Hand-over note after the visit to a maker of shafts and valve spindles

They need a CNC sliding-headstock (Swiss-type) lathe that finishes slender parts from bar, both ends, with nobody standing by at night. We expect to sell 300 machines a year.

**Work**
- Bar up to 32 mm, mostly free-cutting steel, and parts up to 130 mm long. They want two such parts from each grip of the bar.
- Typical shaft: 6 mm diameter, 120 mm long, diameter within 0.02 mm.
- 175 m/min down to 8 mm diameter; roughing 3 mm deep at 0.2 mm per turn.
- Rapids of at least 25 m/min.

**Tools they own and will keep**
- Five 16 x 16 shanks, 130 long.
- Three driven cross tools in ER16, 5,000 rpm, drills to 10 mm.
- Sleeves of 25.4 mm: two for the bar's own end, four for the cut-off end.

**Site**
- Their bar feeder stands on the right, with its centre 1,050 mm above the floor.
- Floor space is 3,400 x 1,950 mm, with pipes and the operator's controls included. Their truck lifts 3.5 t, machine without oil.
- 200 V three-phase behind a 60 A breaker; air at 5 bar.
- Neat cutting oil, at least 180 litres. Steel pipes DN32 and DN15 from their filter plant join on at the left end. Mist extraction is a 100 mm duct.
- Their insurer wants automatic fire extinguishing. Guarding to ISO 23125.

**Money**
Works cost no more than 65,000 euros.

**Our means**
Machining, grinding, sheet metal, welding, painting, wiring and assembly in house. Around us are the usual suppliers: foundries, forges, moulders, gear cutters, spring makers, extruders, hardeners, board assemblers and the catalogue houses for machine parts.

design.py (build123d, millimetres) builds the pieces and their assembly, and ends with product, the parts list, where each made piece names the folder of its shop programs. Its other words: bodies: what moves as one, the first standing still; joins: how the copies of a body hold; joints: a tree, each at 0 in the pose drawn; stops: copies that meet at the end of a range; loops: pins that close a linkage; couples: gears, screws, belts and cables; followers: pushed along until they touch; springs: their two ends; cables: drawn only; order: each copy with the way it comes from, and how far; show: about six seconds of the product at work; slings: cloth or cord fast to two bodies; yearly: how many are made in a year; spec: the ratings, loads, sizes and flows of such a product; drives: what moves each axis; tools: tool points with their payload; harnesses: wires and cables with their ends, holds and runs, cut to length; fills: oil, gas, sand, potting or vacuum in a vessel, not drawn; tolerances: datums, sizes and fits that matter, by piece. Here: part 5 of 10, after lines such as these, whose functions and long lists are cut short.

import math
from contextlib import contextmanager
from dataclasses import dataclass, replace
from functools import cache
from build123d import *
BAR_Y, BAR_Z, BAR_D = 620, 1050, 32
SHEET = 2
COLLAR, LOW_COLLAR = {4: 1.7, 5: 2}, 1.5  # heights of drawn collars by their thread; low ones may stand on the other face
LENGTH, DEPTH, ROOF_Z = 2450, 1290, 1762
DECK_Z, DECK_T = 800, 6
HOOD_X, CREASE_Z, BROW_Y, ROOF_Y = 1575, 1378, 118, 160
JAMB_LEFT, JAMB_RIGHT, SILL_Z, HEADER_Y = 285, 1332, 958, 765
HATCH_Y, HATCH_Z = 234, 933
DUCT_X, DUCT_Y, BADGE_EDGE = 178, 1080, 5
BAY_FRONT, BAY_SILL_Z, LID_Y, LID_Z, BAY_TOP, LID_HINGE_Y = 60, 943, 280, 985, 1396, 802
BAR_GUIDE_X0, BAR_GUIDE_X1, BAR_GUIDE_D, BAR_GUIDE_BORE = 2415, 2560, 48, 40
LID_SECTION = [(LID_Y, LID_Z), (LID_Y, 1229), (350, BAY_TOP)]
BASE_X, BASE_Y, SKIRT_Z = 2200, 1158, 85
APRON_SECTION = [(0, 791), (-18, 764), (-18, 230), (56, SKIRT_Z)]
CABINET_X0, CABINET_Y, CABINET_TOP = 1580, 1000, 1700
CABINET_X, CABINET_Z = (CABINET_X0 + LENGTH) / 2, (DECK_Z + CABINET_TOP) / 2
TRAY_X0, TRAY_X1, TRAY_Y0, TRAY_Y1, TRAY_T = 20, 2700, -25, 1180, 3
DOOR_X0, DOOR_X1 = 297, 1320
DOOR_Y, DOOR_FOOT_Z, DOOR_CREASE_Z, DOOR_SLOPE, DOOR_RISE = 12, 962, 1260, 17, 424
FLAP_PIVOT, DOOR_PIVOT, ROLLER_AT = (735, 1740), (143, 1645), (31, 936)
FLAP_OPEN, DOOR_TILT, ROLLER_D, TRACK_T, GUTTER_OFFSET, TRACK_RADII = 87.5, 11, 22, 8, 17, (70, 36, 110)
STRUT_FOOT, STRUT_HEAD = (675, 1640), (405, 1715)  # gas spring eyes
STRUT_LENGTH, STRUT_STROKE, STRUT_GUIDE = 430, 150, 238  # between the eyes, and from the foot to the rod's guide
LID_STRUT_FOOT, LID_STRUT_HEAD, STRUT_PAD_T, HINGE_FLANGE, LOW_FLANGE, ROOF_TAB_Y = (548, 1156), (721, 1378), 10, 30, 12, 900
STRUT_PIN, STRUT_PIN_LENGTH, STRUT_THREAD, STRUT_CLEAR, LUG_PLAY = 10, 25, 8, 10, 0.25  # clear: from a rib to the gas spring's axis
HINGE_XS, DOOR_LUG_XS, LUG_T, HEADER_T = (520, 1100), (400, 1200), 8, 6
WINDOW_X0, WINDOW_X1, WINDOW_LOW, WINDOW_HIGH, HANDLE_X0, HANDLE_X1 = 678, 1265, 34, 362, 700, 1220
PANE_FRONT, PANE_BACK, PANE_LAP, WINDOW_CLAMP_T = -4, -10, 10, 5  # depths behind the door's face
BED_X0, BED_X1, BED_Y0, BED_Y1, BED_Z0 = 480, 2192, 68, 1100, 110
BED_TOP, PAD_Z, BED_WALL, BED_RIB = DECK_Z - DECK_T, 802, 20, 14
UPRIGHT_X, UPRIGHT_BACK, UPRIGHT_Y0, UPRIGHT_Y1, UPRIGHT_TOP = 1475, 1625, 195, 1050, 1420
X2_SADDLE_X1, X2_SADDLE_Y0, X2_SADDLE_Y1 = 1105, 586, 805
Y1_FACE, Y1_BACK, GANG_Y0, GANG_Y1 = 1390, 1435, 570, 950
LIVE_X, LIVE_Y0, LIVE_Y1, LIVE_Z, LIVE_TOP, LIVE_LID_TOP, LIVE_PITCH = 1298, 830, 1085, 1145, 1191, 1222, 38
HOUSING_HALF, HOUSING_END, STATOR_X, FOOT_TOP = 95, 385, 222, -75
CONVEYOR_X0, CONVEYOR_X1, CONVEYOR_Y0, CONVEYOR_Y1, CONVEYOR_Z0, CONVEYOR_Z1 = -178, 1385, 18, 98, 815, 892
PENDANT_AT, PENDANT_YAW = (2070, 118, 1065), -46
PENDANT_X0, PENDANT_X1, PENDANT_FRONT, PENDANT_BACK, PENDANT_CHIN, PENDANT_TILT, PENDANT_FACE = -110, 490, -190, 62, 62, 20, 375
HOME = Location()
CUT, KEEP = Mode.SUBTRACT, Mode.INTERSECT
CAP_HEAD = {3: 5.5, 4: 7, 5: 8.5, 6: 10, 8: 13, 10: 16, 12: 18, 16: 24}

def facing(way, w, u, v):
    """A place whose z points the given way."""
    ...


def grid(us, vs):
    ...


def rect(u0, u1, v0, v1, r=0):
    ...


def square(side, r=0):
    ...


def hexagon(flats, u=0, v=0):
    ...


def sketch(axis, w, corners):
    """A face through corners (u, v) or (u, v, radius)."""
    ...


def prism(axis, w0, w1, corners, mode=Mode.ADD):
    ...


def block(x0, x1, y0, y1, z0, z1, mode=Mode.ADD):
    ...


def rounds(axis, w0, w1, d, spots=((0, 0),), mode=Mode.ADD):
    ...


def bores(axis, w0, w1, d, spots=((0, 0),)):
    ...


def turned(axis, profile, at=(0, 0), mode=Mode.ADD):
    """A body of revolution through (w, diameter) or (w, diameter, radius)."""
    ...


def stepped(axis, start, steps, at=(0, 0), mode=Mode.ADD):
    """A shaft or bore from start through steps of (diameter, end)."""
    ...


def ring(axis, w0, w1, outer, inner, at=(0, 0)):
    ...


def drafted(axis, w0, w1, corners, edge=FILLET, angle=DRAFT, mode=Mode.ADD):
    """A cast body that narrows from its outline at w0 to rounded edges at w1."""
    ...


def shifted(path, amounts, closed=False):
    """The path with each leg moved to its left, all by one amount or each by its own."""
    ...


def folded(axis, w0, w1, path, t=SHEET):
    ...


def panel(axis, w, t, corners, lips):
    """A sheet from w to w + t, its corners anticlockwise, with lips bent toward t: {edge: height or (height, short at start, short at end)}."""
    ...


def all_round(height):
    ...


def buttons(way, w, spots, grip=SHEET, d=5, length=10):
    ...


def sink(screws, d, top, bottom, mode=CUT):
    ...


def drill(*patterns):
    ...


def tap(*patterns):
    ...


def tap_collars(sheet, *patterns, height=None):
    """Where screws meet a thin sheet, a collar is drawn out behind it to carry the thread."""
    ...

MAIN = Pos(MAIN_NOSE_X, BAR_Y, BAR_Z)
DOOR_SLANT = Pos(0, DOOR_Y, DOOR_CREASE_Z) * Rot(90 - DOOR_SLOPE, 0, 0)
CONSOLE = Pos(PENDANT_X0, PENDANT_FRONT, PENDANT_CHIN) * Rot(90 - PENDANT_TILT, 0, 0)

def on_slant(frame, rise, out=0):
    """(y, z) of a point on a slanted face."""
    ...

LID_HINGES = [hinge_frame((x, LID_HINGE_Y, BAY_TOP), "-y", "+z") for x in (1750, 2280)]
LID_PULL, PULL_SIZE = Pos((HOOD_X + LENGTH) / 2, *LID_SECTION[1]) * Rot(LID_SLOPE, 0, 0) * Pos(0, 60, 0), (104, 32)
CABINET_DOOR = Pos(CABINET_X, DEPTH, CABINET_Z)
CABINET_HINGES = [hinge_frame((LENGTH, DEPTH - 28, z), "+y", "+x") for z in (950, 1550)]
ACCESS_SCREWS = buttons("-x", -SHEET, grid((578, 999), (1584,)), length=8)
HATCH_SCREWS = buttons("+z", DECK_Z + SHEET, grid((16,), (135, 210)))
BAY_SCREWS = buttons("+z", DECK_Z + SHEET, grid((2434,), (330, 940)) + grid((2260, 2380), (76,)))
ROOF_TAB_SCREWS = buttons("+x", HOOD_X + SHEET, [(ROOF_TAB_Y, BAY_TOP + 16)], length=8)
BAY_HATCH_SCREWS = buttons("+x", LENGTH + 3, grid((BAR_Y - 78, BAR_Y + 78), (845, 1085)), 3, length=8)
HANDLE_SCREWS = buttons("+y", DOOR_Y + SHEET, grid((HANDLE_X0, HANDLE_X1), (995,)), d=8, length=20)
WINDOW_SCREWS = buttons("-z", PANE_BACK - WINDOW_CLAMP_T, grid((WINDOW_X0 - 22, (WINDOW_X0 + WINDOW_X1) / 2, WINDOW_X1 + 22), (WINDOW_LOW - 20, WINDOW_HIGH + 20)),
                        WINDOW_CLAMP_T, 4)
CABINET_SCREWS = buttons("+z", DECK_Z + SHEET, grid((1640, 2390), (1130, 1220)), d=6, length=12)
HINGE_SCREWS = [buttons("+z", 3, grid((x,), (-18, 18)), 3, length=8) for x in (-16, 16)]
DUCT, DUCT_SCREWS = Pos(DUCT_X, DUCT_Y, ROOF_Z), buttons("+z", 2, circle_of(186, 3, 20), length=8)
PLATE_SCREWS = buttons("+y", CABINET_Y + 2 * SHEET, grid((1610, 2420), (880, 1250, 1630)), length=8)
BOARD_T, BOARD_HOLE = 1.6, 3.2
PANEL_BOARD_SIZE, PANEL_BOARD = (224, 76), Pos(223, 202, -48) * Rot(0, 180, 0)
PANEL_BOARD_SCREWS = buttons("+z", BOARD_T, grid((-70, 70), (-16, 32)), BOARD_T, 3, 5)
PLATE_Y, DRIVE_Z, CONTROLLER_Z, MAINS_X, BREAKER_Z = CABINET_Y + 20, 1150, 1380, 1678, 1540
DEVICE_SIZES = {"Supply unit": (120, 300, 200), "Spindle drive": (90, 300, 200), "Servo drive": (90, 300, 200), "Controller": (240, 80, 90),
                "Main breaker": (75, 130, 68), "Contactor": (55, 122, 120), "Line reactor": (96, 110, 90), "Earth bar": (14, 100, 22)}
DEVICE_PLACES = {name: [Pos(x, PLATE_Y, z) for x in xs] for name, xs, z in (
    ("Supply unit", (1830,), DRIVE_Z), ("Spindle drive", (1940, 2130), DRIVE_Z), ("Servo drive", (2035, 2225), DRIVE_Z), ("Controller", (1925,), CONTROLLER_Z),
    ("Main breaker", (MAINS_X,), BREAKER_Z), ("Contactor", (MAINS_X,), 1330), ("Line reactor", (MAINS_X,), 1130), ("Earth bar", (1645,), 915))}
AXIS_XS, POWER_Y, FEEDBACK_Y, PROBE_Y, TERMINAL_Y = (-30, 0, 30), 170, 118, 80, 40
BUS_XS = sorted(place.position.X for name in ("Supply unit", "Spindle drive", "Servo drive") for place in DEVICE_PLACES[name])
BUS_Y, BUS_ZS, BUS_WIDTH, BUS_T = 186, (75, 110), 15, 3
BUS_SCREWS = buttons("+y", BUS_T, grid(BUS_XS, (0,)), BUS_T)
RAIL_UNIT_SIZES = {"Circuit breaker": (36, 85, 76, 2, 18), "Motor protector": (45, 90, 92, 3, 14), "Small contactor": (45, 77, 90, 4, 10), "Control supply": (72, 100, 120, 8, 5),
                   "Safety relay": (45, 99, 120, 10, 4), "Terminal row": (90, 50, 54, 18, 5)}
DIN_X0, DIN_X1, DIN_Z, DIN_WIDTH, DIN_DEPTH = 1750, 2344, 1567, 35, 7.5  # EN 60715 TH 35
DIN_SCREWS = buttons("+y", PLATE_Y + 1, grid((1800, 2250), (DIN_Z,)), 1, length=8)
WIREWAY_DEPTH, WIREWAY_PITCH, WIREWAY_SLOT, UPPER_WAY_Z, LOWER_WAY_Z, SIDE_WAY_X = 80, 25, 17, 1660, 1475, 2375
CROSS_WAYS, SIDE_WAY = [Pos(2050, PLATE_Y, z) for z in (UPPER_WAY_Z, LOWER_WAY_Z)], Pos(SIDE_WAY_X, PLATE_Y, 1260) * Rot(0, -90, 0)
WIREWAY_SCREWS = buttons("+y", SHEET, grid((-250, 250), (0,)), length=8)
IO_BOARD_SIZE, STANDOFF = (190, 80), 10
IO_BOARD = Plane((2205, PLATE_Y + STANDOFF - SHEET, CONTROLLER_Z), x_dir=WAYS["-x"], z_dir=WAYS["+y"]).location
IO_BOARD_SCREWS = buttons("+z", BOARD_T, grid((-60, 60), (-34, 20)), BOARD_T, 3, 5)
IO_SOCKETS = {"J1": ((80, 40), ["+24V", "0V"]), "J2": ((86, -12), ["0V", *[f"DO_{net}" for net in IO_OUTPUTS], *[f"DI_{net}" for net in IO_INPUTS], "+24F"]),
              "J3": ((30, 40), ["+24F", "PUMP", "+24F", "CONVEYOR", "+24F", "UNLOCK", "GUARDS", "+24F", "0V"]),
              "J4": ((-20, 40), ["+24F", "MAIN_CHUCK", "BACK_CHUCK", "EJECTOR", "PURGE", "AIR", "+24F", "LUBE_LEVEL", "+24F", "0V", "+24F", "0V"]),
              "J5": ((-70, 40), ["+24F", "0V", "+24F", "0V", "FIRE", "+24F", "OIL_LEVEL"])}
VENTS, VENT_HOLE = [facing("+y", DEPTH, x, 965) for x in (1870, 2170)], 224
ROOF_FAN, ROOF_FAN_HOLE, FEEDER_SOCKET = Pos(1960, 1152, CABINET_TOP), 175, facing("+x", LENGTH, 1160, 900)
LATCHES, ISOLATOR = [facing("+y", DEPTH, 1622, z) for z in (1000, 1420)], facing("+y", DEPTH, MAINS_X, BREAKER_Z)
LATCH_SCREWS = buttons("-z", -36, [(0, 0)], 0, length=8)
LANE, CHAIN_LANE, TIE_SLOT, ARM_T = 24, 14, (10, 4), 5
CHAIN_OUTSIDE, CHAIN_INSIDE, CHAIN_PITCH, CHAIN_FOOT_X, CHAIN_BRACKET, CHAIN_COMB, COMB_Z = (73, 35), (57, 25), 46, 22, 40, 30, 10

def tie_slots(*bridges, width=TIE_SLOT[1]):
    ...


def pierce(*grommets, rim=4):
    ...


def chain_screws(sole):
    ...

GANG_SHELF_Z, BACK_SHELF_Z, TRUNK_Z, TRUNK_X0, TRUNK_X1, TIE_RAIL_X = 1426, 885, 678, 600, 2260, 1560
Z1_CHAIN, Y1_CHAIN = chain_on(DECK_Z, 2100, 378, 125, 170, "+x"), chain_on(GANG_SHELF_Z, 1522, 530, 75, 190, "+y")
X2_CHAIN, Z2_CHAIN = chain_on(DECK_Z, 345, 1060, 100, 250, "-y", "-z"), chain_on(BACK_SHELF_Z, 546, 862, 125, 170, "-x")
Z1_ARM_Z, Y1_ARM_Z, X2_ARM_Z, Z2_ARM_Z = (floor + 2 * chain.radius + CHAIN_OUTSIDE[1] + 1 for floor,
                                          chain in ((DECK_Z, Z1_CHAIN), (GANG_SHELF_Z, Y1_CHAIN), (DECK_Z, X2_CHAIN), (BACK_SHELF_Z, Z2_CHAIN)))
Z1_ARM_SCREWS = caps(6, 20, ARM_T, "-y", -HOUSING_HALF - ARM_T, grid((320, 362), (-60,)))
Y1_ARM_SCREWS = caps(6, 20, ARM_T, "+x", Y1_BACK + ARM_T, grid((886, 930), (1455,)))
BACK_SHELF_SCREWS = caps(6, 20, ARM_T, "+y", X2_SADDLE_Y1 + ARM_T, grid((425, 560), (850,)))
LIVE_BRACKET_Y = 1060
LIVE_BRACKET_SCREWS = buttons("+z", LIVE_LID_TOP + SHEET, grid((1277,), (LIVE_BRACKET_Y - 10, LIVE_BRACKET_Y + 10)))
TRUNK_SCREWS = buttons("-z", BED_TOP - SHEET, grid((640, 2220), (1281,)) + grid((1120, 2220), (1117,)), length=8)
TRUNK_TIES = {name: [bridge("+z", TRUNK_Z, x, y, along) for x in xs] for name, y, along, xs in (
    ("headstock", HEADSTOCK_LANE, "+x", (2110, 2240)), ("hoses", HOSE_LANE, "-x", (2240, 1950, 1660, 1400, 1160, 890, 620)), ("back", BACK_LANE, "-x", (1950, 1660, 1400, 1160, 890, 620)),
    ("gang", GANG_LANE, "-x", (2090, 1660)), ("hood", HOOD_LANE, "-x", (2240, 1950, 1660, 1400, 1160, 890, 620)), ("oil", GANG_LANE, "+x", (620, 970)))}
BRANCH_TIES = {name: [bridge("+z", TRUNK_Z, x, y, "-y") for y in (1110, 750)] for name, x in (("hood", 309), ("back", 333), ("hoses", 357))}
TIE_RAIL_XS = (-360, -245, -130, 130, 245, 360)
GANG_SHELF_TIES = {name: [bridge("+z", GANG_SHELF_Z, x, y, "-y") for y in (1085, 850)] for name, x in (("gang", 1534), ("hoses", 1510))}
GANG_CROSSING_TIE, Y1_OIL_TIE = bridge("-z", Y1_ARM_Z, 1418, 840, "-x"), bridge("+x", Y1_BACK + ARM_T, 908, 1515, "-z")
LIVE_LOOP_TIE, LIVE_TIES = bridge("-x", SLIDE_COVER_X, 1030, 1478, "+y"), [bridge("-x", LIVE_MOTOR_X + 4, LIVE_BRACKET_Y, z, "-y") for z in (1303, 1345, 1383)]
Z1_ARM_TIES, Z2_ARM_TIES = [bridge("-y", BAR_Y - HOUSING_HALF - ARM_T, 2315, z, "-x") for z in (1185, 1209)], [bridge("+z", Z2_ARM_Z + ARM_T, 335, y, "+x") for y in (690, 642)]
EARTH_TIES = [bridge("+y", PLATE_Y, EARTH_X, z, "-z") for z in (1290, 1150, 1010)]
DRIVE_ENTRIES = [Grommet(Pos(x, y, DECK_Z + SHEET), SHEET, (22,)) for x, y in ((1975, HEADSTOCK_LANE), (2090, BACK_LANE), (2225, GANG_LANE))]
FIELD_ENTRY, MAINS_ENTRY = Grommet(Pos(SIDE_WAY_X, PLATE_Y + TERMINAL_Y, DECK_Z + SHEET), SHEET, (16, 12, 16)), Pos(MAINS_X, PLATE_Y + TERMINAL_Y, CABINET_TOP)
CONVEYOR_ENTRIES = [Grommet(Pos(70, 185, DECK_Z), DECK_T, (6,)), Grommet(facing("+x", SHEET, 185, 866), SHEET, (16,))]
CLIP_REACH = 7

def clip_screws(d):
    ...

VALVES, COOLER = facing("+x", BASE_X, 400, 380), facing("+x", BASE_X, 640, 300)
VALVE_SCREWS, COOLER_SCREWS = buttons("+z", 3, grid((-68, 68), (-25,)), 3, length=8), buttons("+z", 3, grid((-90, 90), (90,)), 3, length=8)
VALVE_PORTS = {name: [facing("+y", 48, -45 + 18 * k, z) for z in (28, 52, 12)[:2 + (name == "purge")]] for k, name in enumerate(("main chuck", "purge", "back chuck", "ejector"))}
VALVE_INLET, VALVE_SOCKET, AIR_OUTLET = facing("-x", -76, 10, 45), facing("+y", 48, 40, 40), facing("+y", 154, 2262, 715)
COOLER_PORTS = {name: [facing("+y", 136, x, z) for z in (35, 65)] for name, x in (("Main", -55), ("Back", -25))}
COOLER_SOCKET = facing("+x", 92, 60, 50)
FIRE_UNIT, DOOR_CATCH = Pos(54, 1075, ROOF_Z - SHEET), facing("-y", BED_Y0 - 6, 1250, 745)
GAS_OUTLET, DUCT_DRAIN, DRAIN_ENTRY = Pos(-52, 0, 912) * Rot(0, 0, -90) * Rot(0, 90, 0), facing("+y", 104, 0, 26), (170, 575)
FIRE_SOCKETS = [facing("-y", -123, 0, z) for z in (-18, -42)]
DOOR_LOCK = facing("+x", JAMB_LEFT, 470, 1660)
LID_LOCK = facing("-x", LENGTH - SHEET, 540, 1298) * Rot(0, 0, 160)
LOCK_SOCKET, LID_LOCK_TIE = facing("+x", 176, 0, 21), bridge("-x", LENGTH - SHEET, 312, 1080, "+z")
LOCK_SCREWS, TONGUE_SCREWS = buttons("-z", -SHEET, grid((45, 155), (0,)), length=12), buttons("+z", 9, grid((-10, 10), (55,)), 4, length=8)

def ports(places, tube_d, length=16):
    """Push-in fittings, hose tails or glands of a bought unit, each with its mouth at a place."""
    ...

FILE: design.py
def make_access_panel():
    # A shallow pan; it stands in a gutter and is screwed along its top
    with BuildPart() as piece:
        panel("x", -12, SHEET, [(22, 950), (1050, 950), (1050, 1572), (152, 1572), (22, 1160)], {0: 12, 1: 12, 2: 7, 3: 12, 4: 12})
        folded("y", 156, 1045, [(-8, 1570), (0, 1570), (0, 1593)])
        drill(ACCESS_SCREWS)
    return piece.part


def make_panel_gutter():
    with BuildPart() as piece:
        folded("y", 20, 1052, [(0, 946), (-15, 946), (-15, 956)], -SHEET)
    return piece.part


def make_conveyor_hatch():
    with BuildPart() as piece:
        panel("x", 0, SHEET, rect(3, HATCH_Y - 1.5, DECK_Z, HATCH_Z - 1), {0: (28, 108, 1)})
        block(0, SHEET, 0, CONVEYOR_Y1 + 8, DECK_Z, 914, CUT)
        folded("y", 12, CONVEYOR_Y1 - 8, [(SHEET, 925), (SHEET, 910), (-20, 910)], -SHEET)
        drill(HATCH_SCREWS)
        pierce(CONVEYOR_ENTRIES[1])
    return piece.part


def make_name_plate():
    with BuildPart() as piece:
        prism("x", 19, 272, [(0, 1298), (0, 1348), (-6, 1348, BADGE_EDGE), (-6, 1298, BADGE_EDGE)])
    return piece.part


def make_mist_duct():
    with BuildPart() as piece:
        turned("z", [(0, 204), (2, 204), (2, 160), (112, 160), (212, 104), (320, 104)])
        turned("z", [(0, 157), (112, 157), (212, 101), (320, 101)], mode=CUT)
        ports([DUCT_DRAIN], 8, 25)  # drain of the oil that runs back down
        drill(DUCT_SCREWS)
    return piece.part


def make_duct_clamp(d, ears):
    with BuildPart() as piece:
        turned("z", [(-8, d + 4), (-4, d + 16), (4, d + 16), (8, d + 4)])
        for side in ears:
            block(side * d / 2, side * (d / 2 + 32), -9, 9, -9, 9)
            rounds("y", -22, 22, 8, [(side * (d / 2 + 22), 0)])
        bores("z", -9, 9, d)
    return piece.part


# Folding door


def make_door():
    with BuildPart() as piece:
        path = [(DOOR_Y + 10, 928), (DOOR_Y + 10, DOOR_FOOT_Z), (DOOR_Y, DOOR_FOOT_Z), (DOOR_Y, DOOR_CREASE_Z), on_slant(DOOR_SLANT, DOOR_RISE), on_slant(DOOR_SLANT, DOOR_RISE, -22)]
        folded("x", DOOR_X0, DOOR_X1, path, -SHEET)
        extrude(DOOR_SLANT * sketch("z", 0, WINDOW_OPENING), amount=-SHEET, mode=CUT)
        drill(HANDLE_SCREWS)
    return piece.part


def make_door_stile():
    # Closes each end of the door and carries its roller; its round foot wipes the gutter
    with BuildPart() as piece:
        y = DOOR_Y + SHEET
        crease = shifted([(DOOR_Y, DOOR_FOOT_Z), (DOOR_Y, DOOR_CREASE_Z), on_slant(DOOR_SLANT, DOOR_RISE)], -SHEET)[1]
        prism("x", 0, 5, [(y + 10, ROLLER_AT[1]), (y + 25, ROLLER_AT[1]), (y + 25, 975), (y + 21, 1000), (y + 21, DOOR_CREASE_Z - 3),
                          on_slant(DOOR_SLANT, DOOR_RISE - 5, -21), on_slant(DOOR_SLANT, DOOR_RISE - 5, -SHEET),
                            (*crease, SHEET), (y, DOOR_FOOT_Z + 5), (y + 10, DOOR_FOOT_Z + 5)])
        rounds("x", 0, 5, 2 * GUTTER_OFFSET, [ROLLER_AT])
        block(0, 5, 0, y + 10, DECK_Z, DOOR_FOOT_Z, CUT)
        bores("x", 0, 5, 6, [ROLLER_AT])
    return piece.part


def make_door_roller():
    with BuildPart() as piece:
        stepped("x", -5, [(6, 0), (11, 3.5), (ROLLER_D, 11)])
    return piece.part


WINDOW_OPENING, WINDOW_FRAME = rect(WINDOW_X0, WINDOW_X1, WINDOW_LOW, WINDOW_HIGH, 22), rect(WINDOW_X0 - 32, WINDOW_X1 + 32, WINDOW_LOW - 28, WINDOW_HIGH + 28, 6)


def pane_outline(play=0):
    lap = PANE_LAP + play
    return rect(WINDOW_X0 - lap, WINDOW_X1 + lap, WINDOW_LOW - lap, WINDOW_HIGH + lap, lap + 2)


def make_window():
    with BuildPart() as piece:
        prism("z", PANE_BACK, PANE_FRONT, pane_outline())
    return piece.part


def make_window_seal():
    # Glazing tape of 3, pressed to 2; it sticks to door and pane
    with BuildPart() as piece:
        prism("z", PANE_FRONT, -SHEET, pane_outline())
        prism("z", PANE_FRONT, -SHEET, WINDOW_OPENING, CUT)
    return piece.part


def make_window_seat():
    # Frame welded behind the opening; it sets the seal's squeeze, and leaves the pane room to grow
    with BuildPart() as piece:
        prism("z", PANE_BACK, -SHEET, WINDOW_FRAME)
        prism("z", PANE_BACK, -SHEET, pane_outline(1.5), CUT)
        sink(WINDOW_SCREWS, WINDOW_SCREWS.d, 0, PANE_BACK - WINDOW_CLAMP_T)
    return piece.part


def make_window_clamp():
    with BuildPart() as piece:
        prism("z", PANE_BACK - WINDOW_CLAMP_T, PANE_BACK, WINDOW_FRAME)
        prism("z", PANE_BACK - WINDOW_CLAMP_T, PANE_BACK, WINDOW_OPENING, CUT)
        prism("z", PANE_BACK - WINDOW_CLAMP_T, PANE_BACK, rect(DOOR_LUG_XS[1], DOOR_LUG_XS[1] + 3 * LUG_T, WINDOW_HIGH + 18, DOOR_RISE, 4), CUT)  # clears the flap's arm
        drill(WINDOW_SCREWS)
    return piece.part


def make_door_handle():
    with BuildPart() as piece:
        a, b, y = HANDLE_X0, HANDLE_X1, DOOR_Y
        prism("z", 979, 1011, [(a - 16, y), (a + 4, y - 46, 22), (b - 4, y - 46, 22), (b + 16, y), (b - 18, y), (b - 30, y - 30, 10), (a + 30, y - 30, 10), (a + 18, y)])
        prism("x", a - 20, b + 20, [(y, 979), (y, 1011), (y - 46, 1011, 8), (y - 46, 979, 8)], KEEP)
        tap(HANDLE_SCREWS)
    return piece.part


def make_flap():
    with BuildPart() as piece:
        end = FLAP_PIVOT[0] + 20
        folded("x", JAMB_LEFT + 7, JAMB_RIGHT - 7, [(BROW_Y, 1676), (BROW_Y + 26, ROOF_Z - SHEET), (end, ROOF_Z - SHEET)], -SHEET)
        folded("y", BROW_Y + 32, end, [(JAMB_LEFT + 14, ROOF_Z - SHEET), (JAMB_LEFT + 3, ROOF_Z - SHEET), (JAMB_LEFT + 3, 1692)])
        folded("y", BROW_Y + 32, end, [(JAMB_RIGHT - 14, ROOF_Z - SHEET), (JAMB_RIGHT - 3, ROOF_Z - SHEET), (JAMB_RIGHT - 3, 1692)], -SHEET)
        tap_collars(piece, TONGUE_SCREWS.at(DOOR_LOCK))
    return piece.part


def make_flap_rib():
    # Runs from the roof hinge past the gas spring's head
    with BuildPart() as piece:
        (y, z), top = FLAP_PIVOT, ROOF_Z - 2 * SHEET
        prism("x", 0, LUG_T, [(y + 14, top), (160, top), (160, 1735), (STRUT_HEAD[0], STRUT_HEAD[1] - 16, 40), (y + 14, z - 14, 12)])
        bores("x", 0, LUG_T, 8.1, [FLAP_PIVOT])
        bores("x", 0, LUG_T, STRUT_THREAD, [STRUT_HEAD])
    return piece.part


def make_flap_arm():
    # The door hangs from it
    with BuildPart() as piece:
        (y, z), top = DOOR_PIVOT, ROOF_Z - 2 * SHEET
        prism("x", 0, LUG_T, [(235, top), (175, top), (175, z + 20, 6), (y + 12, z + 3, 3), (y + 3, z + 8, 4), (y - 7.5, z + 7, 6), (y - 7.5, z - 8, 7), (y + 24, z - 8, 10), (192, z + 20)])
        bores("x", 0, LUG_T, 8.1, [DOOR_PIVOT])
    return piece.part


def make_door_lug():
    with BuildPart() as piece:
        prism("x", 0, LUG_T, [on_slant(DOOR_SLANT, DOOR_RISE - 32, -SHEET), (*on_slant(DOOR_SLANT, DOOR_RISE - 28, -22), 5), on_slant(DOOR_SLANT, DOOR_RISE - 5, -22),
                              on_slant(DOOR_SLANT, DOOR_RISE - 5, -SHEET)])
        bores("x", 0, LUG_T, 6, [DOOR_PIVOT])
    return piece.part


def make_shoulder_screw(d, length, thread_d):
    # Set with thread locker
    with BuildPart() as piece:
        stepped("x", -LUG_T, [(thread_d, 0), (d, length), (CAP_HEAD[d], length + 0.7 * d)])
        prism("x", length + 2, length + d, hexagon(d / 2), CUT)
    return piece.part


def make_gas_spring_tube():
    # The spacing sleeves on its pin are drawn as part of the eye
    with BuildPart() as piece:
        rounds("x", -3, 3, 18)
        block(-3, 3, -7, 7, 0, 130)
        rounds("z", 70, 250, 18)
        ring("x", -STRUT_CLEAR - LUG_T, STRUT_PIN_LENGTH - STRUT_CLEAR - LUG_T - 2 * LUG_PLAY, 14, STRUT_PIN + 0.1)
        stepped("z", STRUT_GUIDE - STRUT_STROKE - 13, [(15, STRUT_GUIDE), (8.1, 250)], mode=CUT)
    return piece.part


def make_gas_spring_rod():
    # The spacing sleeves on its pin are drawn as part of the eye
    with BuildPart() as piece:
        rounds("x", -3, 3, 18)
        block(-3, 3, -6, 6, -22, 0)
        stepped("z", STRUT_GUIDE - STRUT_LENGTH - 10, [(14.9, STRUT_GUIDE - STRUT_LENGTH), (8, -18)])
        ring("x", LUG_PLAY - STRUT_CLEAR, STRUT_PIN_LENGTH - STRUT_CLEAR - LUG_PLAY, 14, STRUT_PIN + 0.1)
    return piece.part


def make_hinge_leaf():
    with BuildPart() as piece:
        block(-26, -6, -30, 30, 0, 3)
        for y0, y1 in ((-30, -15), (15, 30)):
            block(-8, 0, y0, y1, 0, 3)
            rounds("y", y0, y1, 10, [(0, 5.5)])
        rounds("y", -30, 30, 5, [(0, 5.5)])
        drill(HINGE_SCREWS[0])
    return piece.part


def make_hinge_wing():
    with BuildPart() as piece:
        block(6, 26, -30, 30, 0, 3)
        block(0, 8, -14.9, 14.9, 0, 2.9)
        ring("y", -14.9, 14.9, 10, 5.1, (0, 5.5))
        drill(HINGE_SCREWS[1])
    return piece.part


# Headstock bay and cabinet


def make_bay_sill():
    # Its top is the tool shelf
    with BuildPart() as piece:
        folded("x", HOOD_X + 1, LENGTH - SHEET, [(BAY_FRONT + 26, DECK_Z), (BAY_FRONT, DECK_Z), (BAY_FRONT, BAY_SILL_Z), (250, BAY_SILL_Z), (250, LID_Z), *LID_SECTION[:2],
                                                 (LID_Y + 16, LID_SECTION[1][1])], -SHEET)
        bores("z", BAY_SILL_Z - SHEET, BAY_SILL_Z, 64, [PENDANT_AT[:2]])
        drill(BAY_SCREWS)
    return piece.part


def make_bay_end_wall():
    # The bar comes in and the Z1 motor comes out through its opening
    with BuildPart() as piece:
        corners = [(BAY_FRONT, DECK_Z), (CABINET_Y, DECK_Z), (CABINET_Y, BAY_TOP), *LID_SECTION[::-1], (250, LID_Z), (250, BAY_SILL_Z), (BAY_FRONT, BAY_SILL_Z)]
        panel("x", LENGTH, -SHEET, corners, {0: (28, 30, 1)})
        prism("x", LENGTH - SHEET, LENGTH, rect(BAR_Y - 68, BAR_Y + 68, 835, BAR_Z + 45, 10), CUT)
        tap_collars(piece, BAY_HATCH_SCREWS)
        drill(BAY_SCREWS, LOCK_SCREWS.at(LID_LOCK))
        tie_slots(LID_LOCK_TIE)
    return piece.part


def make_bay_hatch():
    with BuildPart() as piece:
        prism("x", LENGTH, LENGTH + 3, rect(BAR_Y - 90, BAR_Y + 90, 820, BAR_Z + 60, 8))
        bores("x", LENGTH, LENGTH + 3, BAR_GUIDE_D + 0.2, [(BAR_Y, BAR_Z)])
        drill(BAY_HATCH_SCREWS)
    return piece.part


def make_bar_guide():
    # The feeder's nose docks on it; its bore passes no hand, and its mouth is 155 from what turns
    with BuildPart() as piece:
        ring("x", BAR_GUIDE_X0, BAR_GUIDE_X1, BAR_GUIDE_D, BAR_GUIDE_BORE)
    return piece.part


def make_bay_roof():
    # A channel between the end wall and its tab on the hood
    front, under = LID_HINGE_Y + 2, BAY_TOP - SHEET
    with BuildPart() as piece:
        folded("x", HOOD_X + 1, LENGTH - SHEET, [(front, BAY_TOP - HINGE_FLANGE), (front, BAY_TOP), (CABINET_Y, BAY_TOP), (CABINET_Y, BAY_TOP - 60)], -SHEET)
        block(HOOD_X, UPRIGHT_BACK + 8, front, front + SHEET, BAY_TOP - HINGE_FLANGE, BAY_TOP - LOW_FLANGE, CUT)
        block(HOOD_X, HOOD_X + 8, ROOF_TAB_Y - 36, ROOF_TAB_Y + 36, under, BAY_TOP, CUT)
        folded("y", ROOF_TAB_Y - 30, ROOF_TAB_Y + 30, [(HOOD_X + 12, under), (HOOD_X, under), (HOOD_X, BAY_TOP + 28)], -SHEET)
        drill(ROOF_TAB_SCREWS)
        tap_collars(piece, HINGE_SCREWS[0].at(*LID_HINGES))
    return piece.part


def make_bay_lid():
    rear = LID_HINGE_Y - 2
    with BuildPart() as piece:
        folded("x", HOOD_X + 3, LENGTH - 4, [(LID_Y + 20, LID_SECTION[1][1]), *LID_SECTION[1:], (rear, BAY_TOP), (rear, BAY_TOP - HINGE_FLANGE)], -SHEET)
        for xs in ((HOOD_X, UPRIGHT_BACK + 8), (LENGTH - 48, LENGTH)):  # clear of the upright and the gas spring's rod
            block(*xs, rear - SHEET, rear, BAY_TOP - HINGE_FLANGE, BAY_TOP - LOW_FLANGE, CUT)
        with Locations(LID_PULL):
            Box(*PULL_SIZE, 3 * SHEET, mode=CUT)
        tap_collars(piece, HINGE_SCREWS[1].at(*LID_HINGES))
    return piece.part


def make_lid_pull():
    # A recessed grip that snaps into the lid
    length, width = PULL_SIZE
    with BuildPart() as piece:
        drafted("z", 0, 2.5, rect(-length / 2 - 5, length / 2 + 5, -width / 2 - 5, width / 2 + 5, 4), 1.5)
        block(-length / 2, length / 2, -width / 2, width / 2, -22, 0)
        for side in (-1, 1):
            prism("y", -6, 6, [(side * length / 2, -SHEET), (side * (length / 2 + 0.6), -SHEET), (side * length / 2, -7)])
        prism("z", -20.5, 2.5, rect(1.5 - length / 2, length / 2 - 1.5, 1.5 - width / 2, width / 2 - 1.5, 2), CUT)
    return piece.part


def make_strut_lug():
    # Carries the foot of the lid's gas spring; its pad spreads the load over the end wall
    with BuildPart() as piece:
        prism("x", -STRUT_PAD_T, 0, square(90, 8))
        bores("x", -STRUT_PAD_T, 0, STRUT_THREAD)
    return piece.part


def make_lid_rib():
    # Leads the gas spring's push along the lid to its rear flange
    (y, z), top, end = LID_STRUT_HEAD, BAY_TOP - SHEET, LID_HINGE_Y - 10
    with BuildPart() as piece:
        prism("x", 0, LUG_T, [(360, top), (360, top - 12), (y - 20, z - 14, 20), (y + 20, z - 14, 20), (end, top - 12), (end, top)])
        bores("x", 0, LUG_T, STRUT_THREAD, [LID_STRUT_HEAD])
    return piece.part


def make_lid_tab():
    # Carries the lock's tongue
    with BuildPart() as piece:
        prism("x", LENGTH - 7, LENGTH - 3, [(496, BAY_TOP - SHEET), (496, 1332, 6), (546, 1340, 6), (546, BAY_TOP - SHEET)])
        tap(TONGUE_SCREWS.at(LID_LOCK))
    return piece.part


def make_cabinet_shell():
    with BuildPart() as piece:
        folded("z", DECK_Z, CABINET_TOP, [(CABINET_X0, DEPTH - 30), (CABINET_X0, CABINET_Y), (LENGTH, CABINET_Y), (LENGTH, DEPTH - 30)])
        tap_collars(piece, HINGE_SCREWS[0].at(*CABINET_HINGES))
        tap_collars(piece, PLATE_SCREWS, height=LOW_COLLAR)
        block(CABINET_X0, CABINET_X0 + SHEET, DEPTH - 36, DEPTH, 826, 1674, CUT)
        folded("z", 830, 1670, [(CABINET_X0 + 18, DEPTH - 30), (CABINET_X0, DEPTH - 30), (CABINET_X0, DEPTH - 40)])  # the latches close behind it
        bores("x", LENGTH - SHEET, LENGTH, 16.2, [tuple(FEEDER_SOCKET.position)[1:]])
    return piece.part


def make_cabinet_floor():
    with BuildPart() as piece:
        prism("z", DECK_Z, DECK_Z + SHEET, rect(CABINET_X0 + SHEET, LENGTH - SHEET, CABINET_Y + SHEET, DEPTH - 30, SHEET))
        drill(CABINET_SCREWS)
        sink(TRUNK_SCREWS, 8, 0, -12)  # room for a screw's tip
        pierce(*DRIVE_ENTRIES, FIELD_ENTRY)
    return piece.part


def make_cabinet_top():
    with BuildPart() as piece:
        prism("z", CABINET_TOP - SHEET, CABINET_TOP, rect(CABINET_X0 + SHEET, LENGTH - SHEET, CABINET_Y + SHEET, DEPTH - 30, SHEET))
        bores("z", CABINET_TOP - SHEET, CABINET_TOP, 32.3, [tuple(MAINS_ENTRY.position)[:2]])
        extrude(ROOF_FAN * sketch("z", 0, square(ROOF_FAN_HOLE)), amount=-SHEET, mode=CUT)
    return piece.part


def make_cabinet_door():
    with BuildPart() as piece:
        panel("y", 0, -SHEET, rect(CABINET_X0 - CABINET_X, LENGTH - CABINET_X, DECK_Z - CABINET_Z + 2, CABINET_TOP - CABINET_Z), all_round(26))
        tap_collars(piece, HINGE_SCREWS[1].at(*[CABINET_DOOR.inverse() * frame for frame in CABINET_HINGES]))
        bores("y", -SHEET, 0, 22.5, [(place.position.X - CABINET_X, place.position.Z - CABINET_Z) for place in (*LATCHES, ISOLATOR)])
        for vent in VENTS:
            extrude(CABINET_DOOR.inverse() * vent * sketch("z", 0, square(VENT_HOLE)), amount=-SHEET, mode=CUT)
    return piece.part


def make_earth_stud():
    with BuildPart() as piece:
        stepped("z", 0, [(14, 3), (6, 15)])
    return piece.part


def make_earth_nut():
    with BuildPart() as piece:
        prism("z", 0, 5.2, hexagon(10))
        bores("z", 0, 5.2, 6)
    return piece.part


def make_mounting_plate():
    with BuildPart() as piece:
        y = CABINET_Y + SHEET
        folded("z", 840, 1670, [(1600, y), (1625, y), (1625, PLATE_Y - SHEET), (2405, PLATE_Y - SHEET), (2405, y), (2430, y)])
        drill(PLATE_SCREWS)
        for name, places in DEVICE_PLACES.items():
            tap_collars(piece, device_screws(name).at(*places))
        tap_collars(piece, DIN_SCREWS, WIREWAY_SCREWS.at(*CROSS_WAYS, SIDE_WAY))
        sink(IO_BOARD_SCREWS.at(IO_BOARD), 4.2, 0, -20)
        tie_slots(*EARTH_TIES)
    return piece.part


def device_screws(name):
    reach = DEVICE_SIZES[name][1] / 2 + 9
    return buttons("+y", 3, grid((0,), (-reach, reach)), 3)


def device_case(name):
    """A cabinet unit with a mounting tab above and below."""
    width, height, depth = DEVICE_SIZES[name]
    prism("z", -height / 2, height / 2, [(-width / 2, 0), (width / 2, 0), (width / 2, depth, 4), (-width / 2, depth, 4)])
    block(-width / 2, width / 2, 0, 3, -height / 2 - 16, height / 2 + 16)
    drill(device_screws(name))
    return width / 2, height / 2, depth


DRIVE_BUS_SCREWS = buttons("+y", BUS_Y + BUS_T, grid((0,), BUS_ZS), BUS_T)
BUS_COVER_SCREWS = buttons("+y", DEVICE_SIZES["Supply unit"][2] + SHEET, [(0, 136)], d=4, length=10)
BUS_COVER_ENDS = DEVICE_PLACES["Supply unit"][0], DEVICE_PLACES["Servo drive"][1]


def make_drive(name):
    # Heat sink behind, DC link across the front, motor and feedback sockets below, drive bus on top
    with BuildPart() as piece:
        half, top, depth = device_case(name)
        with Locations((0, 32, 0)), GridLocations(9, 0, int(half / 4.5) - 1, 1):
            Box(6, 48, 2 * top, mode=CUT)
        block(-half, half, BUS_Y, depth, BUS_ZS[0] - BUS_WIDTH, BUS_ZS[1] + BUS_WIDTH, CUT)
        block(-16, 16, depth - 1, depth, 15, 35, CUT)
        tap(DRIVE_BUS_SCREWS, BUS_COVER_SCREWS)
    return piece.part


def make_bus_bar():
    # DC link, 300 V, 45 A
    with BuildPart() as piece:
        prism("y", 0, BUS_T, rect(BUS_XS[0] - 10, BUS_XS[-1] + 10, -BUS_WIDTH / 2, BUS_WIDTH / 2, 3))
        drill(BUS_SCREWS)
    return piece.part


def make_bus_cover():
    with BuildPart() as piece:
        face = PLATE_Y + DEVICE_SIZES["Supply unit"][2]
        prism("y", face, face + SHEET, rect(BUS_XS[0] - 55, BUS_XS[-1] + 42, DRIVE_Z + 48, DRIVE_Z + 146, 4))
        drill(BUS_COVER_SCREWS.at(*BUS_COVER_ENDS))
    return piece.part


CONTROLLER_LINK = facing("+y", 18, 132, IO_SOCKETS["J2"][0][1]) * Rot(0, 0, 90)

def make_controller():
    with BuildPart() as piece:
        half, top, depth = device_case("Controller")
        block(half, half + 20, 0, CONTROLLER_LINK.position.Y, -top, top)
        with Locations((0, depth, 0)), GridLocations(10, 0, 18, 1):
            Box(4, 4, top, mode=CUT)
    return piece.part


def make_main_breaker():
    # Its shaft reaches the handle on the door
    with BuildPart() as piece:
        half, top, depth = device_case("Main breaker")
        prism("y", depth, depth + 40, square(60, 5))
        prism("y", depth, DEPTH - PLATE_Y - 18, square(8))
        bores("y", depth - 14, depth, 11, grid((-25, 0, 25), (12 - top, top - 12)))
    return piece.part


def make_contactor():
    with BuildPart() as piece:
        half, top, depth = device_case("Contactor")
        for side in (-1, 1):
            block(-half, half, depth - 30, depth, side * (top - 26), side * top, CUT)
        bores("y", depth - 44, depth, 10, grid((-17, 0, 17), (12 - top, top - 12)))
    return piece.part


def make_line_reactor():
    with BuildPart() as piece:
        half, top, depth = device_case("Line reactor")
        block(-half, half, depth - 25, depth, -top, top, CUT)
        for x in (-32, 0, 32):
            prism("z", 22 - top, top - 22, rect(x - 15, x + 15, 10, depth, 10))
    return piece.part


def make_earth_bar():
    with BuildPart() as piece:
        half, top, depth = device_case("Earth bar")
        bores("y", depth - 3, depth, 7, grid((0,), range(-40, 41, 16)))
        bores("x", -half, half, 6.5, grid((depth / 2,), range(-40, 41, 16)))
    return piece.part


def make_din_rail():
    with BuildPart() as piece:
        half, front = DIN_WIDTH / 2, PLATE_Y + DIN_DEPTH - 1
        folded("x", DIN_X0, DIN_X1, [(y, DIN_Z + z, 0.8) for y, z in ((front, half), (front, 13.5), (PLATE_Y, 13.5), (PLATE_Y, -13.5), (front, -13.5), (front, -half))], 1)
        drill(DIN_SCREWS)
    return piece.part


def make_rail_unit(name):
    # Its claws snap behind the rail's lips; wires enter from above and below
    width, height, depth, ways, pitch = RAIL_UNIT_SIZES[name]
    top, lip, shoulder = height / 2, DIN_WIDTH / 2, TERMINAL_Y + 10
    side = [(DIN_DEPTH, lip), (DIN_DEPTH - 1, lip), (DIN_DEPTH - 1, lip - 0.6), (4, lip), (4, lip + 1.5), (16, lip + 1.5), (16, lip + 2.5), (4, lip + 2.5), (4, top),
            (shoulder, top), (shoulder, top - 14), (depth, top - 14)]
    with BuildPart() as piece:
        prism("x", -width / 2, width / 2, side + [(y, -z) for y, z in side[::-1]])
        bores("y", shoulder - 5, shoulder, min(pitch - 1, 7), grid([(k - (ways - 1) / 2) * pitch for k in range(ways)], (7 - top, top - 7)))
        if ways < 4:
            block(6 - width / 2, width / 2 - 6, depth, depth + 8, 0, 8)
    return piece.part


def make_wireway(length, width, joins=()):
    # Its fingers are broken out where another joins it
    with BuildPart() as piece:
        block(-length / 2, length / 2, 0, WIREWAY_DEPTH, -width / 2, width / 2)
        prism("x", -length / 2, length / 2, rect(SHEET, WIREWAY_DEPTH - SHEET, SHEET - width / 2, width / 2 - SHEET), CUT)
        block(-length / 2, length / 2, SHEET, WIREWAY_DEPTH, -6, 6, CUT)
        with Locations((0, WIREWAY_DEPTH / 2, 0)), GridLocations(WIREWAY_PITCH, 0, 2 * int((length / 2 - 12) / WIREWAY_PITCH) + 1, 1):
            Box(WIREWAY_SLOT, WIREWAY_DEPTH - 10, width, mode=CUT)
        for x in joins:
            block(x - 18, x + 18, 5, WIREWAY_DEPTH - 5, 0, width, CUT)
        drill(WIREWAY_SCREWS)
    return piece.part


def bare_board(size, screws):
    prism("z", 0, BOARD_T, rect(-size[0] / 2, size[0] / 2, -size[1] / 2, size[1] / 2))
    sink(screws, BOARD_HOLE, 0, -BOARD_T)


def make_io_board():
    # Drives valves, contactors and door lock for the controller, and filters its switch inputs
    with BuildPart() as piece:
        bare_board(IO_BOARD_SIZE, IO_BOARD_SCREWS)
    return piece.part


def make_panel_board():
    # Reads the pendant's buttons and override switch, and lights their lamps
    with BuildPart() as piece:
        bare_board(PANEL_BOARD_SIZE, PANEL_BOARD_SCREWS)
    return piece.part


def make_board_standoff():
    with BuildPart() as piece:
        ring("z", 0, STANDOFF, 4.2, 3)
    return piece.part


def snap_frame(hole, depth):
    """The neck and barbs of a unit that snaps into a square hole in a sheet."""
    prism("z", -depth, 0, square(hole))
    for side in (-1, 1):
        prism("x", -15, 15, [(side * hole / 2, -SHEET), (side * (hole / 2 + 0.6), -SHEET), (side * hole / 2, -7)])


def make_inlet_filter():
    # Louvres over a filter mat
    with BuildPart() as piece:
        prism("z", 0, 6, square(255, 5))
        snap_frame(VENT_HOLE, 16)
        prism("z", -14, 3, square(VENT_HOLE - 3), CUT)
        bores("z", -16, 0, 210)
        with GridLocations(0, 11, 1, 19):
            Box(210, 6, 12, mode=CUT)
    return piece.part


def make_roof_fan():
    # It draws through its neck and blows out under its hood
    with BuildPart() as piece:
        prism("z", 0, 56, square(200, 8))
        snap_frame(ROOF_FAN_HOLE, 14)
        prism("z", -12, 52, square(ROOF_FAN_HOLE - 3), CUT)
        bores("z", -14, 0, 130)
        with Locations(*[(0, 0, z) for z in (14, 26, 38)]), PolarLocations(0, 2, angular_range=180):
            Box(210, 160, 7, mode=CUT)
        rounds("z", 6, 52, 133)
    return piece.part


def make_mains_gland():
    # Drawn tightened on the cable
    with BuildPart() as piece:
        turned("z", [(-8, 31), (-SHEET, 33.4), (-SHEET, 32), (20, 32), (31, 32, 5)])
        for z0, z1 in ((0, 7.4), (8.4, 20)):
            prism("z", z0, z1, hexagon(36))
        bores("z", -8, 31, MAINS_CABLE[1])
    return piece.part


def make_feeder_socket():
    # M12 A socket for the bar feeder's signals
    with BuildPart() as piece:
        stepped("z", -15, [(16, 0), (20, 4)])
        bores("z", -5, 4, 12)
        rounds("z", -5, 3, 8.4)
    return piece.part


def make_cabinet_seal():
    with BuildPart() as piece:
        prism("y", DEPTH - 30, DEPTH - 26, rect(CABINET_X0, LENGTH, DECK_Z, CABINET_TOP))
        prism("y", DEPTH - 30, DEPTH - 26, rect(CABINET_X0 + 8, LENGTH - 8, DECK_Z + 8, CABINET_TOP - 8), CUT)
    return piece.part


def make_latch_housing():
    with BuildPart() as piece:
        turned("z", [(-30, 20), (-16, 20), (-16, 22), (0, 22), (0, 28), (5, 26)])
        stepped("z", -30, [(10.2, -6), (17.2, 5)], mode=CUT)
    return piece.part


def make_latch_spindle():
    # Double-bit key at the front, a square for the cam behind
    with BuildPart() as piece:
        stepped("z", -32, [(10, -6), (17, -2), (5, 4)])
        block(-6, 6, -1, 1, -2, 4)
        prism("z", -36, -32, square(7))
        tap(LATCH_SCREWS)
    return piece.part


def make_latch_cam():
    with BuildPart() as piece:
        prism("z", -36, -32, rect(-34, 10, -9, 9, 4))
        prism("z", -36, -32, square(7), CUT)
    return piece.part


def make_isolator_handle():
    with BuildPart() as piece:
        stepped("z", -26, [(20, -16), (22, 0)])
        prism("z", 0, 8, square(64, 6))
        turned("z", [(8, 56), (18, 52)])
        prism("z", 18, 38, rect(-7, 7, -30, 30, 5))
        block(-11, 11, -4.2, 4.2, -26, -17, CUT)
    return piece.part


# Drag chains, carriers and entries of the lines

def chain_band(chain, width, height, mode=Mode.ADD):
    outer, inner = chain.radius + height / 2, chain.radius - height / 2
    prism("y", -width / 2, width / 2, [(chain.run, outer), (-outer, outer, outer), (-outer, -outer, outer), (10, -outer), (10, -inner), (-inner, -inner, inner),
                                       (-inner, inner, inner), (chain.run, inner)], mode)


def make_chain_foot(sole=1):
    # An end bracket with its strain relief comb
    with BuildPart() as piece:
        (width, height), inside = CHAIN_OUTSIDE, CHAIN_INSIDE[0] / 2
        block(0, CHAIN_BRACKET, -width / 2, width / 2, -height / 2 - sole, height / 2)
        block(0, CHAIN_BRACKET, -inside, inside, -CHAIN_INSIDE[1] / 2, height, CUT)
        block(CHAIN_BRACKET - 2, CHAIN_BRACKET + CHAIN_COMB, -width / 2, width / 2, -COMB_Z - 4, -COMB_Z)
        tie_slots(*[comb(HOME, side) for side in (-1, 1)])
        drill(chain_screws(sole))
    return piece.part


def comb(bracket, side):
    return bracket * Pos(CHAIN_BRACKET + CHAIN_COMB / 2, side * (CHAIN_LANE + 0.5), -COMB_Z)


def make_chain(chain):
    bracket, bends = make_chain_foot(0), int(math.pi * chain.radius / CHAIN_PITCH)
    links = lambda start: ([Pos((k + start) * CHAIN_PITCH, 0, chain.radius) for k in range(int(chain.run / CHAIN_PITCH + 0.7 - start))]
                           + [Rot(0, -180 * (k + 1 - start) / bends, 0) * Pos(0, 0, chain.radius) for k in range(bends)])
    with BuildPart() as piece:
        chain_band(chain, *CHAIN_OUTSIDE)
        chain_band(chain, *CHAIN_INSIDE, CUT)
        with Locations(*links(0.5)):  # windows between the cross bars
            Box(CHAIN_PITCH / 2, CHAIN_INSIDE[0], CHAIN_PITCH, mode=CUT)
        with Locations(*[link * facing("+y", side * CHAIN_OUTSIDE[0] / 2, 0, 0) for link in links(0) for side in (-1, 1)]):  # pins
            Cylinder(7, 2, mode=CUT)
        add(chain.frame.inverse() * chain.head * bracket)
    return piece.part


def make_grommet(grommet):
    with BuildPart() as piece:
        prism("z", 0, 5, grommet.outline(7))
        prism("z", -grommet.wall, 0, grommet.outline(4))
        extrude(sketch("z", -grommet.wall, grommet.outline(4.6)), amount=-3, taper=20)
        for y, bore in zip(grommet.lanes, grommet.bores):
            bores("z", -grommet.wall - 3, 5, bore, [(0, y)])
    return piece.part


def make_clip(d):
    with BuildPart() as piece:
        block(-6, 6, 0, d / 2 + CLIP_REACH + 6, 0, 1)
        ring("x", -6, 6, d + 2, d, (0, d / 2 + 1))
        drill(clip_screws(d))
    return piece.part


def make_cable_trunk():
    # Hangs under the decks' rear edge; its front is cut back for the X2 motor
    with BuildPart() as piece:
        folded("x", TRUNK_X0, TRUNK_X1, [(1109, BED_TOP), (1130, BED_TOP), (1130, TRUNK_Z), (1268, TRUNK_Z), (1268, BED_TOP), (DEPTH, BED_TOP)], -SHEET)
        block(TRUNK_X0, 1070, BED_Y1, 1156, TRUNK_Z - SHEET, BED_TOP, CUT)
        sink(CABINET_SCREWS, 30, 0, -20)
        drill(TRUNK_SCREWS)
        tie_slots(*sum(TRUNK_TIES.values(), []))
    return piece.part


def make_branch_tray():
    with BuildPart() as piece:
        panel("z", TRUNK_Z - 3, 3, rect(275, 391, 735, BASE_Y - 6), {1: (25, 1, 60), 3: (25, 1, 60)})
        tie_slots(*sum(BRANCH_TIES.values(), []))
    return piece.part


def make_tie_rail():
    with BuildPart() as piece:
        panel("z", 0, -SHEET, rect(-380, 380, -48, 48), dict.fromkeys((0, 2), HOOD_X - SHEET - TIE_RAIL_X))
        tie_slots(*[Pos(x, y) for x, y in grid(TIE_RAIL_XS, (-LANE, 0, LANE))])
    return piece.part


def make_gang_shelf():
    # The Y1 chain unrolls on it
    with BuildPart() as piece:
        panel("z", GANG_SHELF_Z - ARM_T, ARM_T, rect(1480, HOOD_X - SHEET, 320, 1105), {1: 30})
        tap(Y1_CHAIN.foot_screws)
        tie_slots(*sum(GANG_SHELF_TIES.values(), []))
    return piece.part


def make_y1_arm():
    with BuildPart() as piece:
        outline = [(1480, 712), (1557, 712), (1557, 792), (1484, 792, 8), (1484, 946), (Y1_BACK, 946), (Y1_BACK, 868), (1450, 868), (1450, 862), (1398, 862), (1398, 818),
                   (1452, 818, 5), (1452, 792), (1480, 764)]
        panel("z", Y1_ARM_Z + ARM_T, -ARM_T, outline, {5: Y1_ARM_Z + ARM_T - 1440})
        drill(Y1_ARM_SCREWS)
        tap(Y1_CHAIN.head_screws)
        tie_slots(GANG_CROSSING_TIE, Y1_OIL_TIE)
    return piece.part


def make_z1_arm():
    with BuildPart() as piece:
        side = BAR_Y - HOUSING_HALF
        panel("z", Z1_ARM_Z + ARM_T, -ARM_T, [(2110, 470), (2262, 338), (2345, 338), (2345, 505), (2185, 505, 5), (2185, side), (2110, side)], {5: 112})
        folded("x", 2280, 2345, [(495, Z1_ARM_Z), (side, Z1_ARM_Z), (side, 1235)], ARM_T)
        drill(Z1_ARM_SCREWS.at(MAIN))
        tap(Z1_CHAIN.head_screws)
        tie_slots(*Z1_ARM_TIES)
    return piece.part


def make_back_shelf():
    # Rides on the X2 saddle: it takes the X2 chain's end, and the Z2 chain unrolls on it
    with BuildPart() as piece:
        outline = [(400, X2_SADDLE_Y1), (578, X2_SADDLE_Y1), (578, 824), (740, 824), (740, 905), (470, 905, 20), (385, 1045), (310, 1045), (310, 930), (400, 840)]
        panel("z", BACK_SHELF_Z, -ARM_T, outline, {0: 50})
        folded("y", 990, 1045, [(320, BACK_SHELF_Z - ARM_T), (291, BACK_SHELF_Z - ARM_T), (291, X2_ARM_Z + ARM_T), (385, X2_ARM_Z + ARM_T)], -ARM_T)
        drill(BACK_SHELF_SCREWS)
        tap(X2_CHAIN.foot_screws, Z2_CHAIN.foot_screws)
    return piece.part


def make_z2_arm():
    with BuildPart() as piece:
        outline = [(300, 615), (364, 615), (364, 660), (380, 660), (380, 748), (364, 748), (364, 815), (380, 815), (380, 900), (300, 900)]
        panel("z", Z2_ARM_Z + ARM_T, -ARM_T, outline, {3: 136})
        tap(Z2_CHAIN.head_screws)
        tie_slots(*Z2_ARM_TIES)
    return piece.part


def make_live_bracket():
    # Holds the live tool motor's cables behind their plugs
    with BuildPart() as piece:
        x = LIVE_TIES[0].position.X
        folded("y", LIVE_BRACKET_Y - 20, LIVE_BRACKET_Y + 20, [(1290, LIVE_LID_TOP), (x, LIVE_LID_TOP), (x, 1405)], -SHEET)
        drill(LIVE_BRACKET_SCREWS)
        tie_slots(*LIVE_TIES)
    return piece.part


# Valves, spindle cooling, switches and locks

def make_valve_terminal():
    with BuildPart() as piece:
        prism("z", 0, 3, rect(-76, 76, -40, 40, 4))
        block(-60, 60, -40, 40, 0, 64)
        for first, *others in VALVE_PORTS.values():
            block(first.position.X - 8, first.position.X + 8, -55, 36, 64, 92)
            ports([first, *others], 6, 8)
        ports([VALVE_INLET], 8)
        ports([VALVE_SOCKET], 6, 8)
        drill(VALVE_SCREWS)
    return piece.part


def make_oil_cooler():
    # Pump, tank and air cooler in one. It blows away from the bed; the stators' 800 W leave the oil 8 K over the room
    floor = TRAY_T - COOLER.position.Z
    fan = 280, floor + 260
    with BuildPart() as piece:
        prism("z", 0, 3, rect(-100, 100, 75, 105, 4))
        prism("y", floor + 90, 120, rect(-80, 80, 0, 120, 8))
        stepped("y", 120, [(70, 190)], (35, 72))
        prism("y", floor, floor + 90, rect(-80, 460, 6, 240, 8))
        prism("z", 100, 230, rect(110, 450, floor + 90, floor + 430))
        bores("z", 165, 230, 300, [fan])
        with Locations((*fan, 132.5)), GridLocations(0, 8, 1, 37):
            Box(290, 5, 65, mode=CUT)
        rounds("z", 165, 230, 105, [fan])
        with Locations((*fan, 228.5)):  # finger guard
            Box(4, 310, 3)
            with GridLocations(0, 10, 1, 29):
                Box(310, 2, 3)
        ports(sum(COOLER_PORTS.values(), []), 8)
        ports([COOLER_SOCKET], 6, 12)
        drill(COOLER_SCREWS)
    return piece.part


def make_hose_tail():
    # G1/2
    with BuildPart() as piece:
        stepped("z", -13, [(20.96, 0), (26, 42)])
        prism("z", 0, 10, hexagon(27))
        bores("z", -13, 42, 14)
    return piece.part


def make_level_switch():
    # A float on a stem, in a rubber bung
    with BuildPart() as piece:
        stepped("z", -150, [(8, -140), (26, -112), (8, -11), (31.5, -6), (30, 0), (40, 6), (12, 20)])
    return piece.part


def make_fire_unit():
    # Its flame sensor looks at the tools; its gland holds it under the roof
    with BuildPart() as piece:
        prism("z", -60, 0, rect(-22, 22, -115, 20, 5))
        stepped("z", 0, [(16, 10)])
        turned("x", [(22, 26), (36, 26, 10)], (-80, -34))
        ports(FIRE_SOCKETS, 6, 8)
    return piece.part


def make_door_lock():
    # Holds a guard shut until all stands still: one the flap, and with it the door, and one the bay lid
    with BuildPart() as piece:
        prism("z", 0, 42, rect(-24, 166, -20, 20, 3))
        block(-20, 16, -10, 20, 18.5, 23.5, CUT)
        rounds("x", 166, 176, 12, [(0, 21)])
        tap(LOCK_SCREWS)
    return piece.part


def make_lock_tongue():
    with BuildPart() as piece:
        folded("x", -8, 8, [(50, 5), (36, 5), (36, 19.5), (-4, 19.5)], -3)
        prism("z", 5, 9, rect(-18, 18, 46, 64, 3))
        prism("z", 19, 23, rect(-4, 4, 1, 9), CUT)
        drill(TONGUE_SCREWS)
    return piece.part


def make_door_catch():
    with BuildPart() as piece:
        reach = DOOR_CATCH.position.Y - APRON_SECTION[1][0] - SHEET
        stepped("z", -12, [(6, 0), (12, reach - 8), (25, reach)])
    return piece.part


# Pendant; its origin is on the swivel axis under the box

def pendant_section():
    top = on_slant(CONSOLE, PENDANT_FACE)
    return [(PENDANT_BACK, 45), (PENDANT_BACK, 0), (PENDANT_FRONT, 0), (PENDANT_FRONT, PENDANT_CHIN), top, (top[0] + 50, top[1]), (PENDANT_BACK, 355), (PENDANT_BACK, 310)]
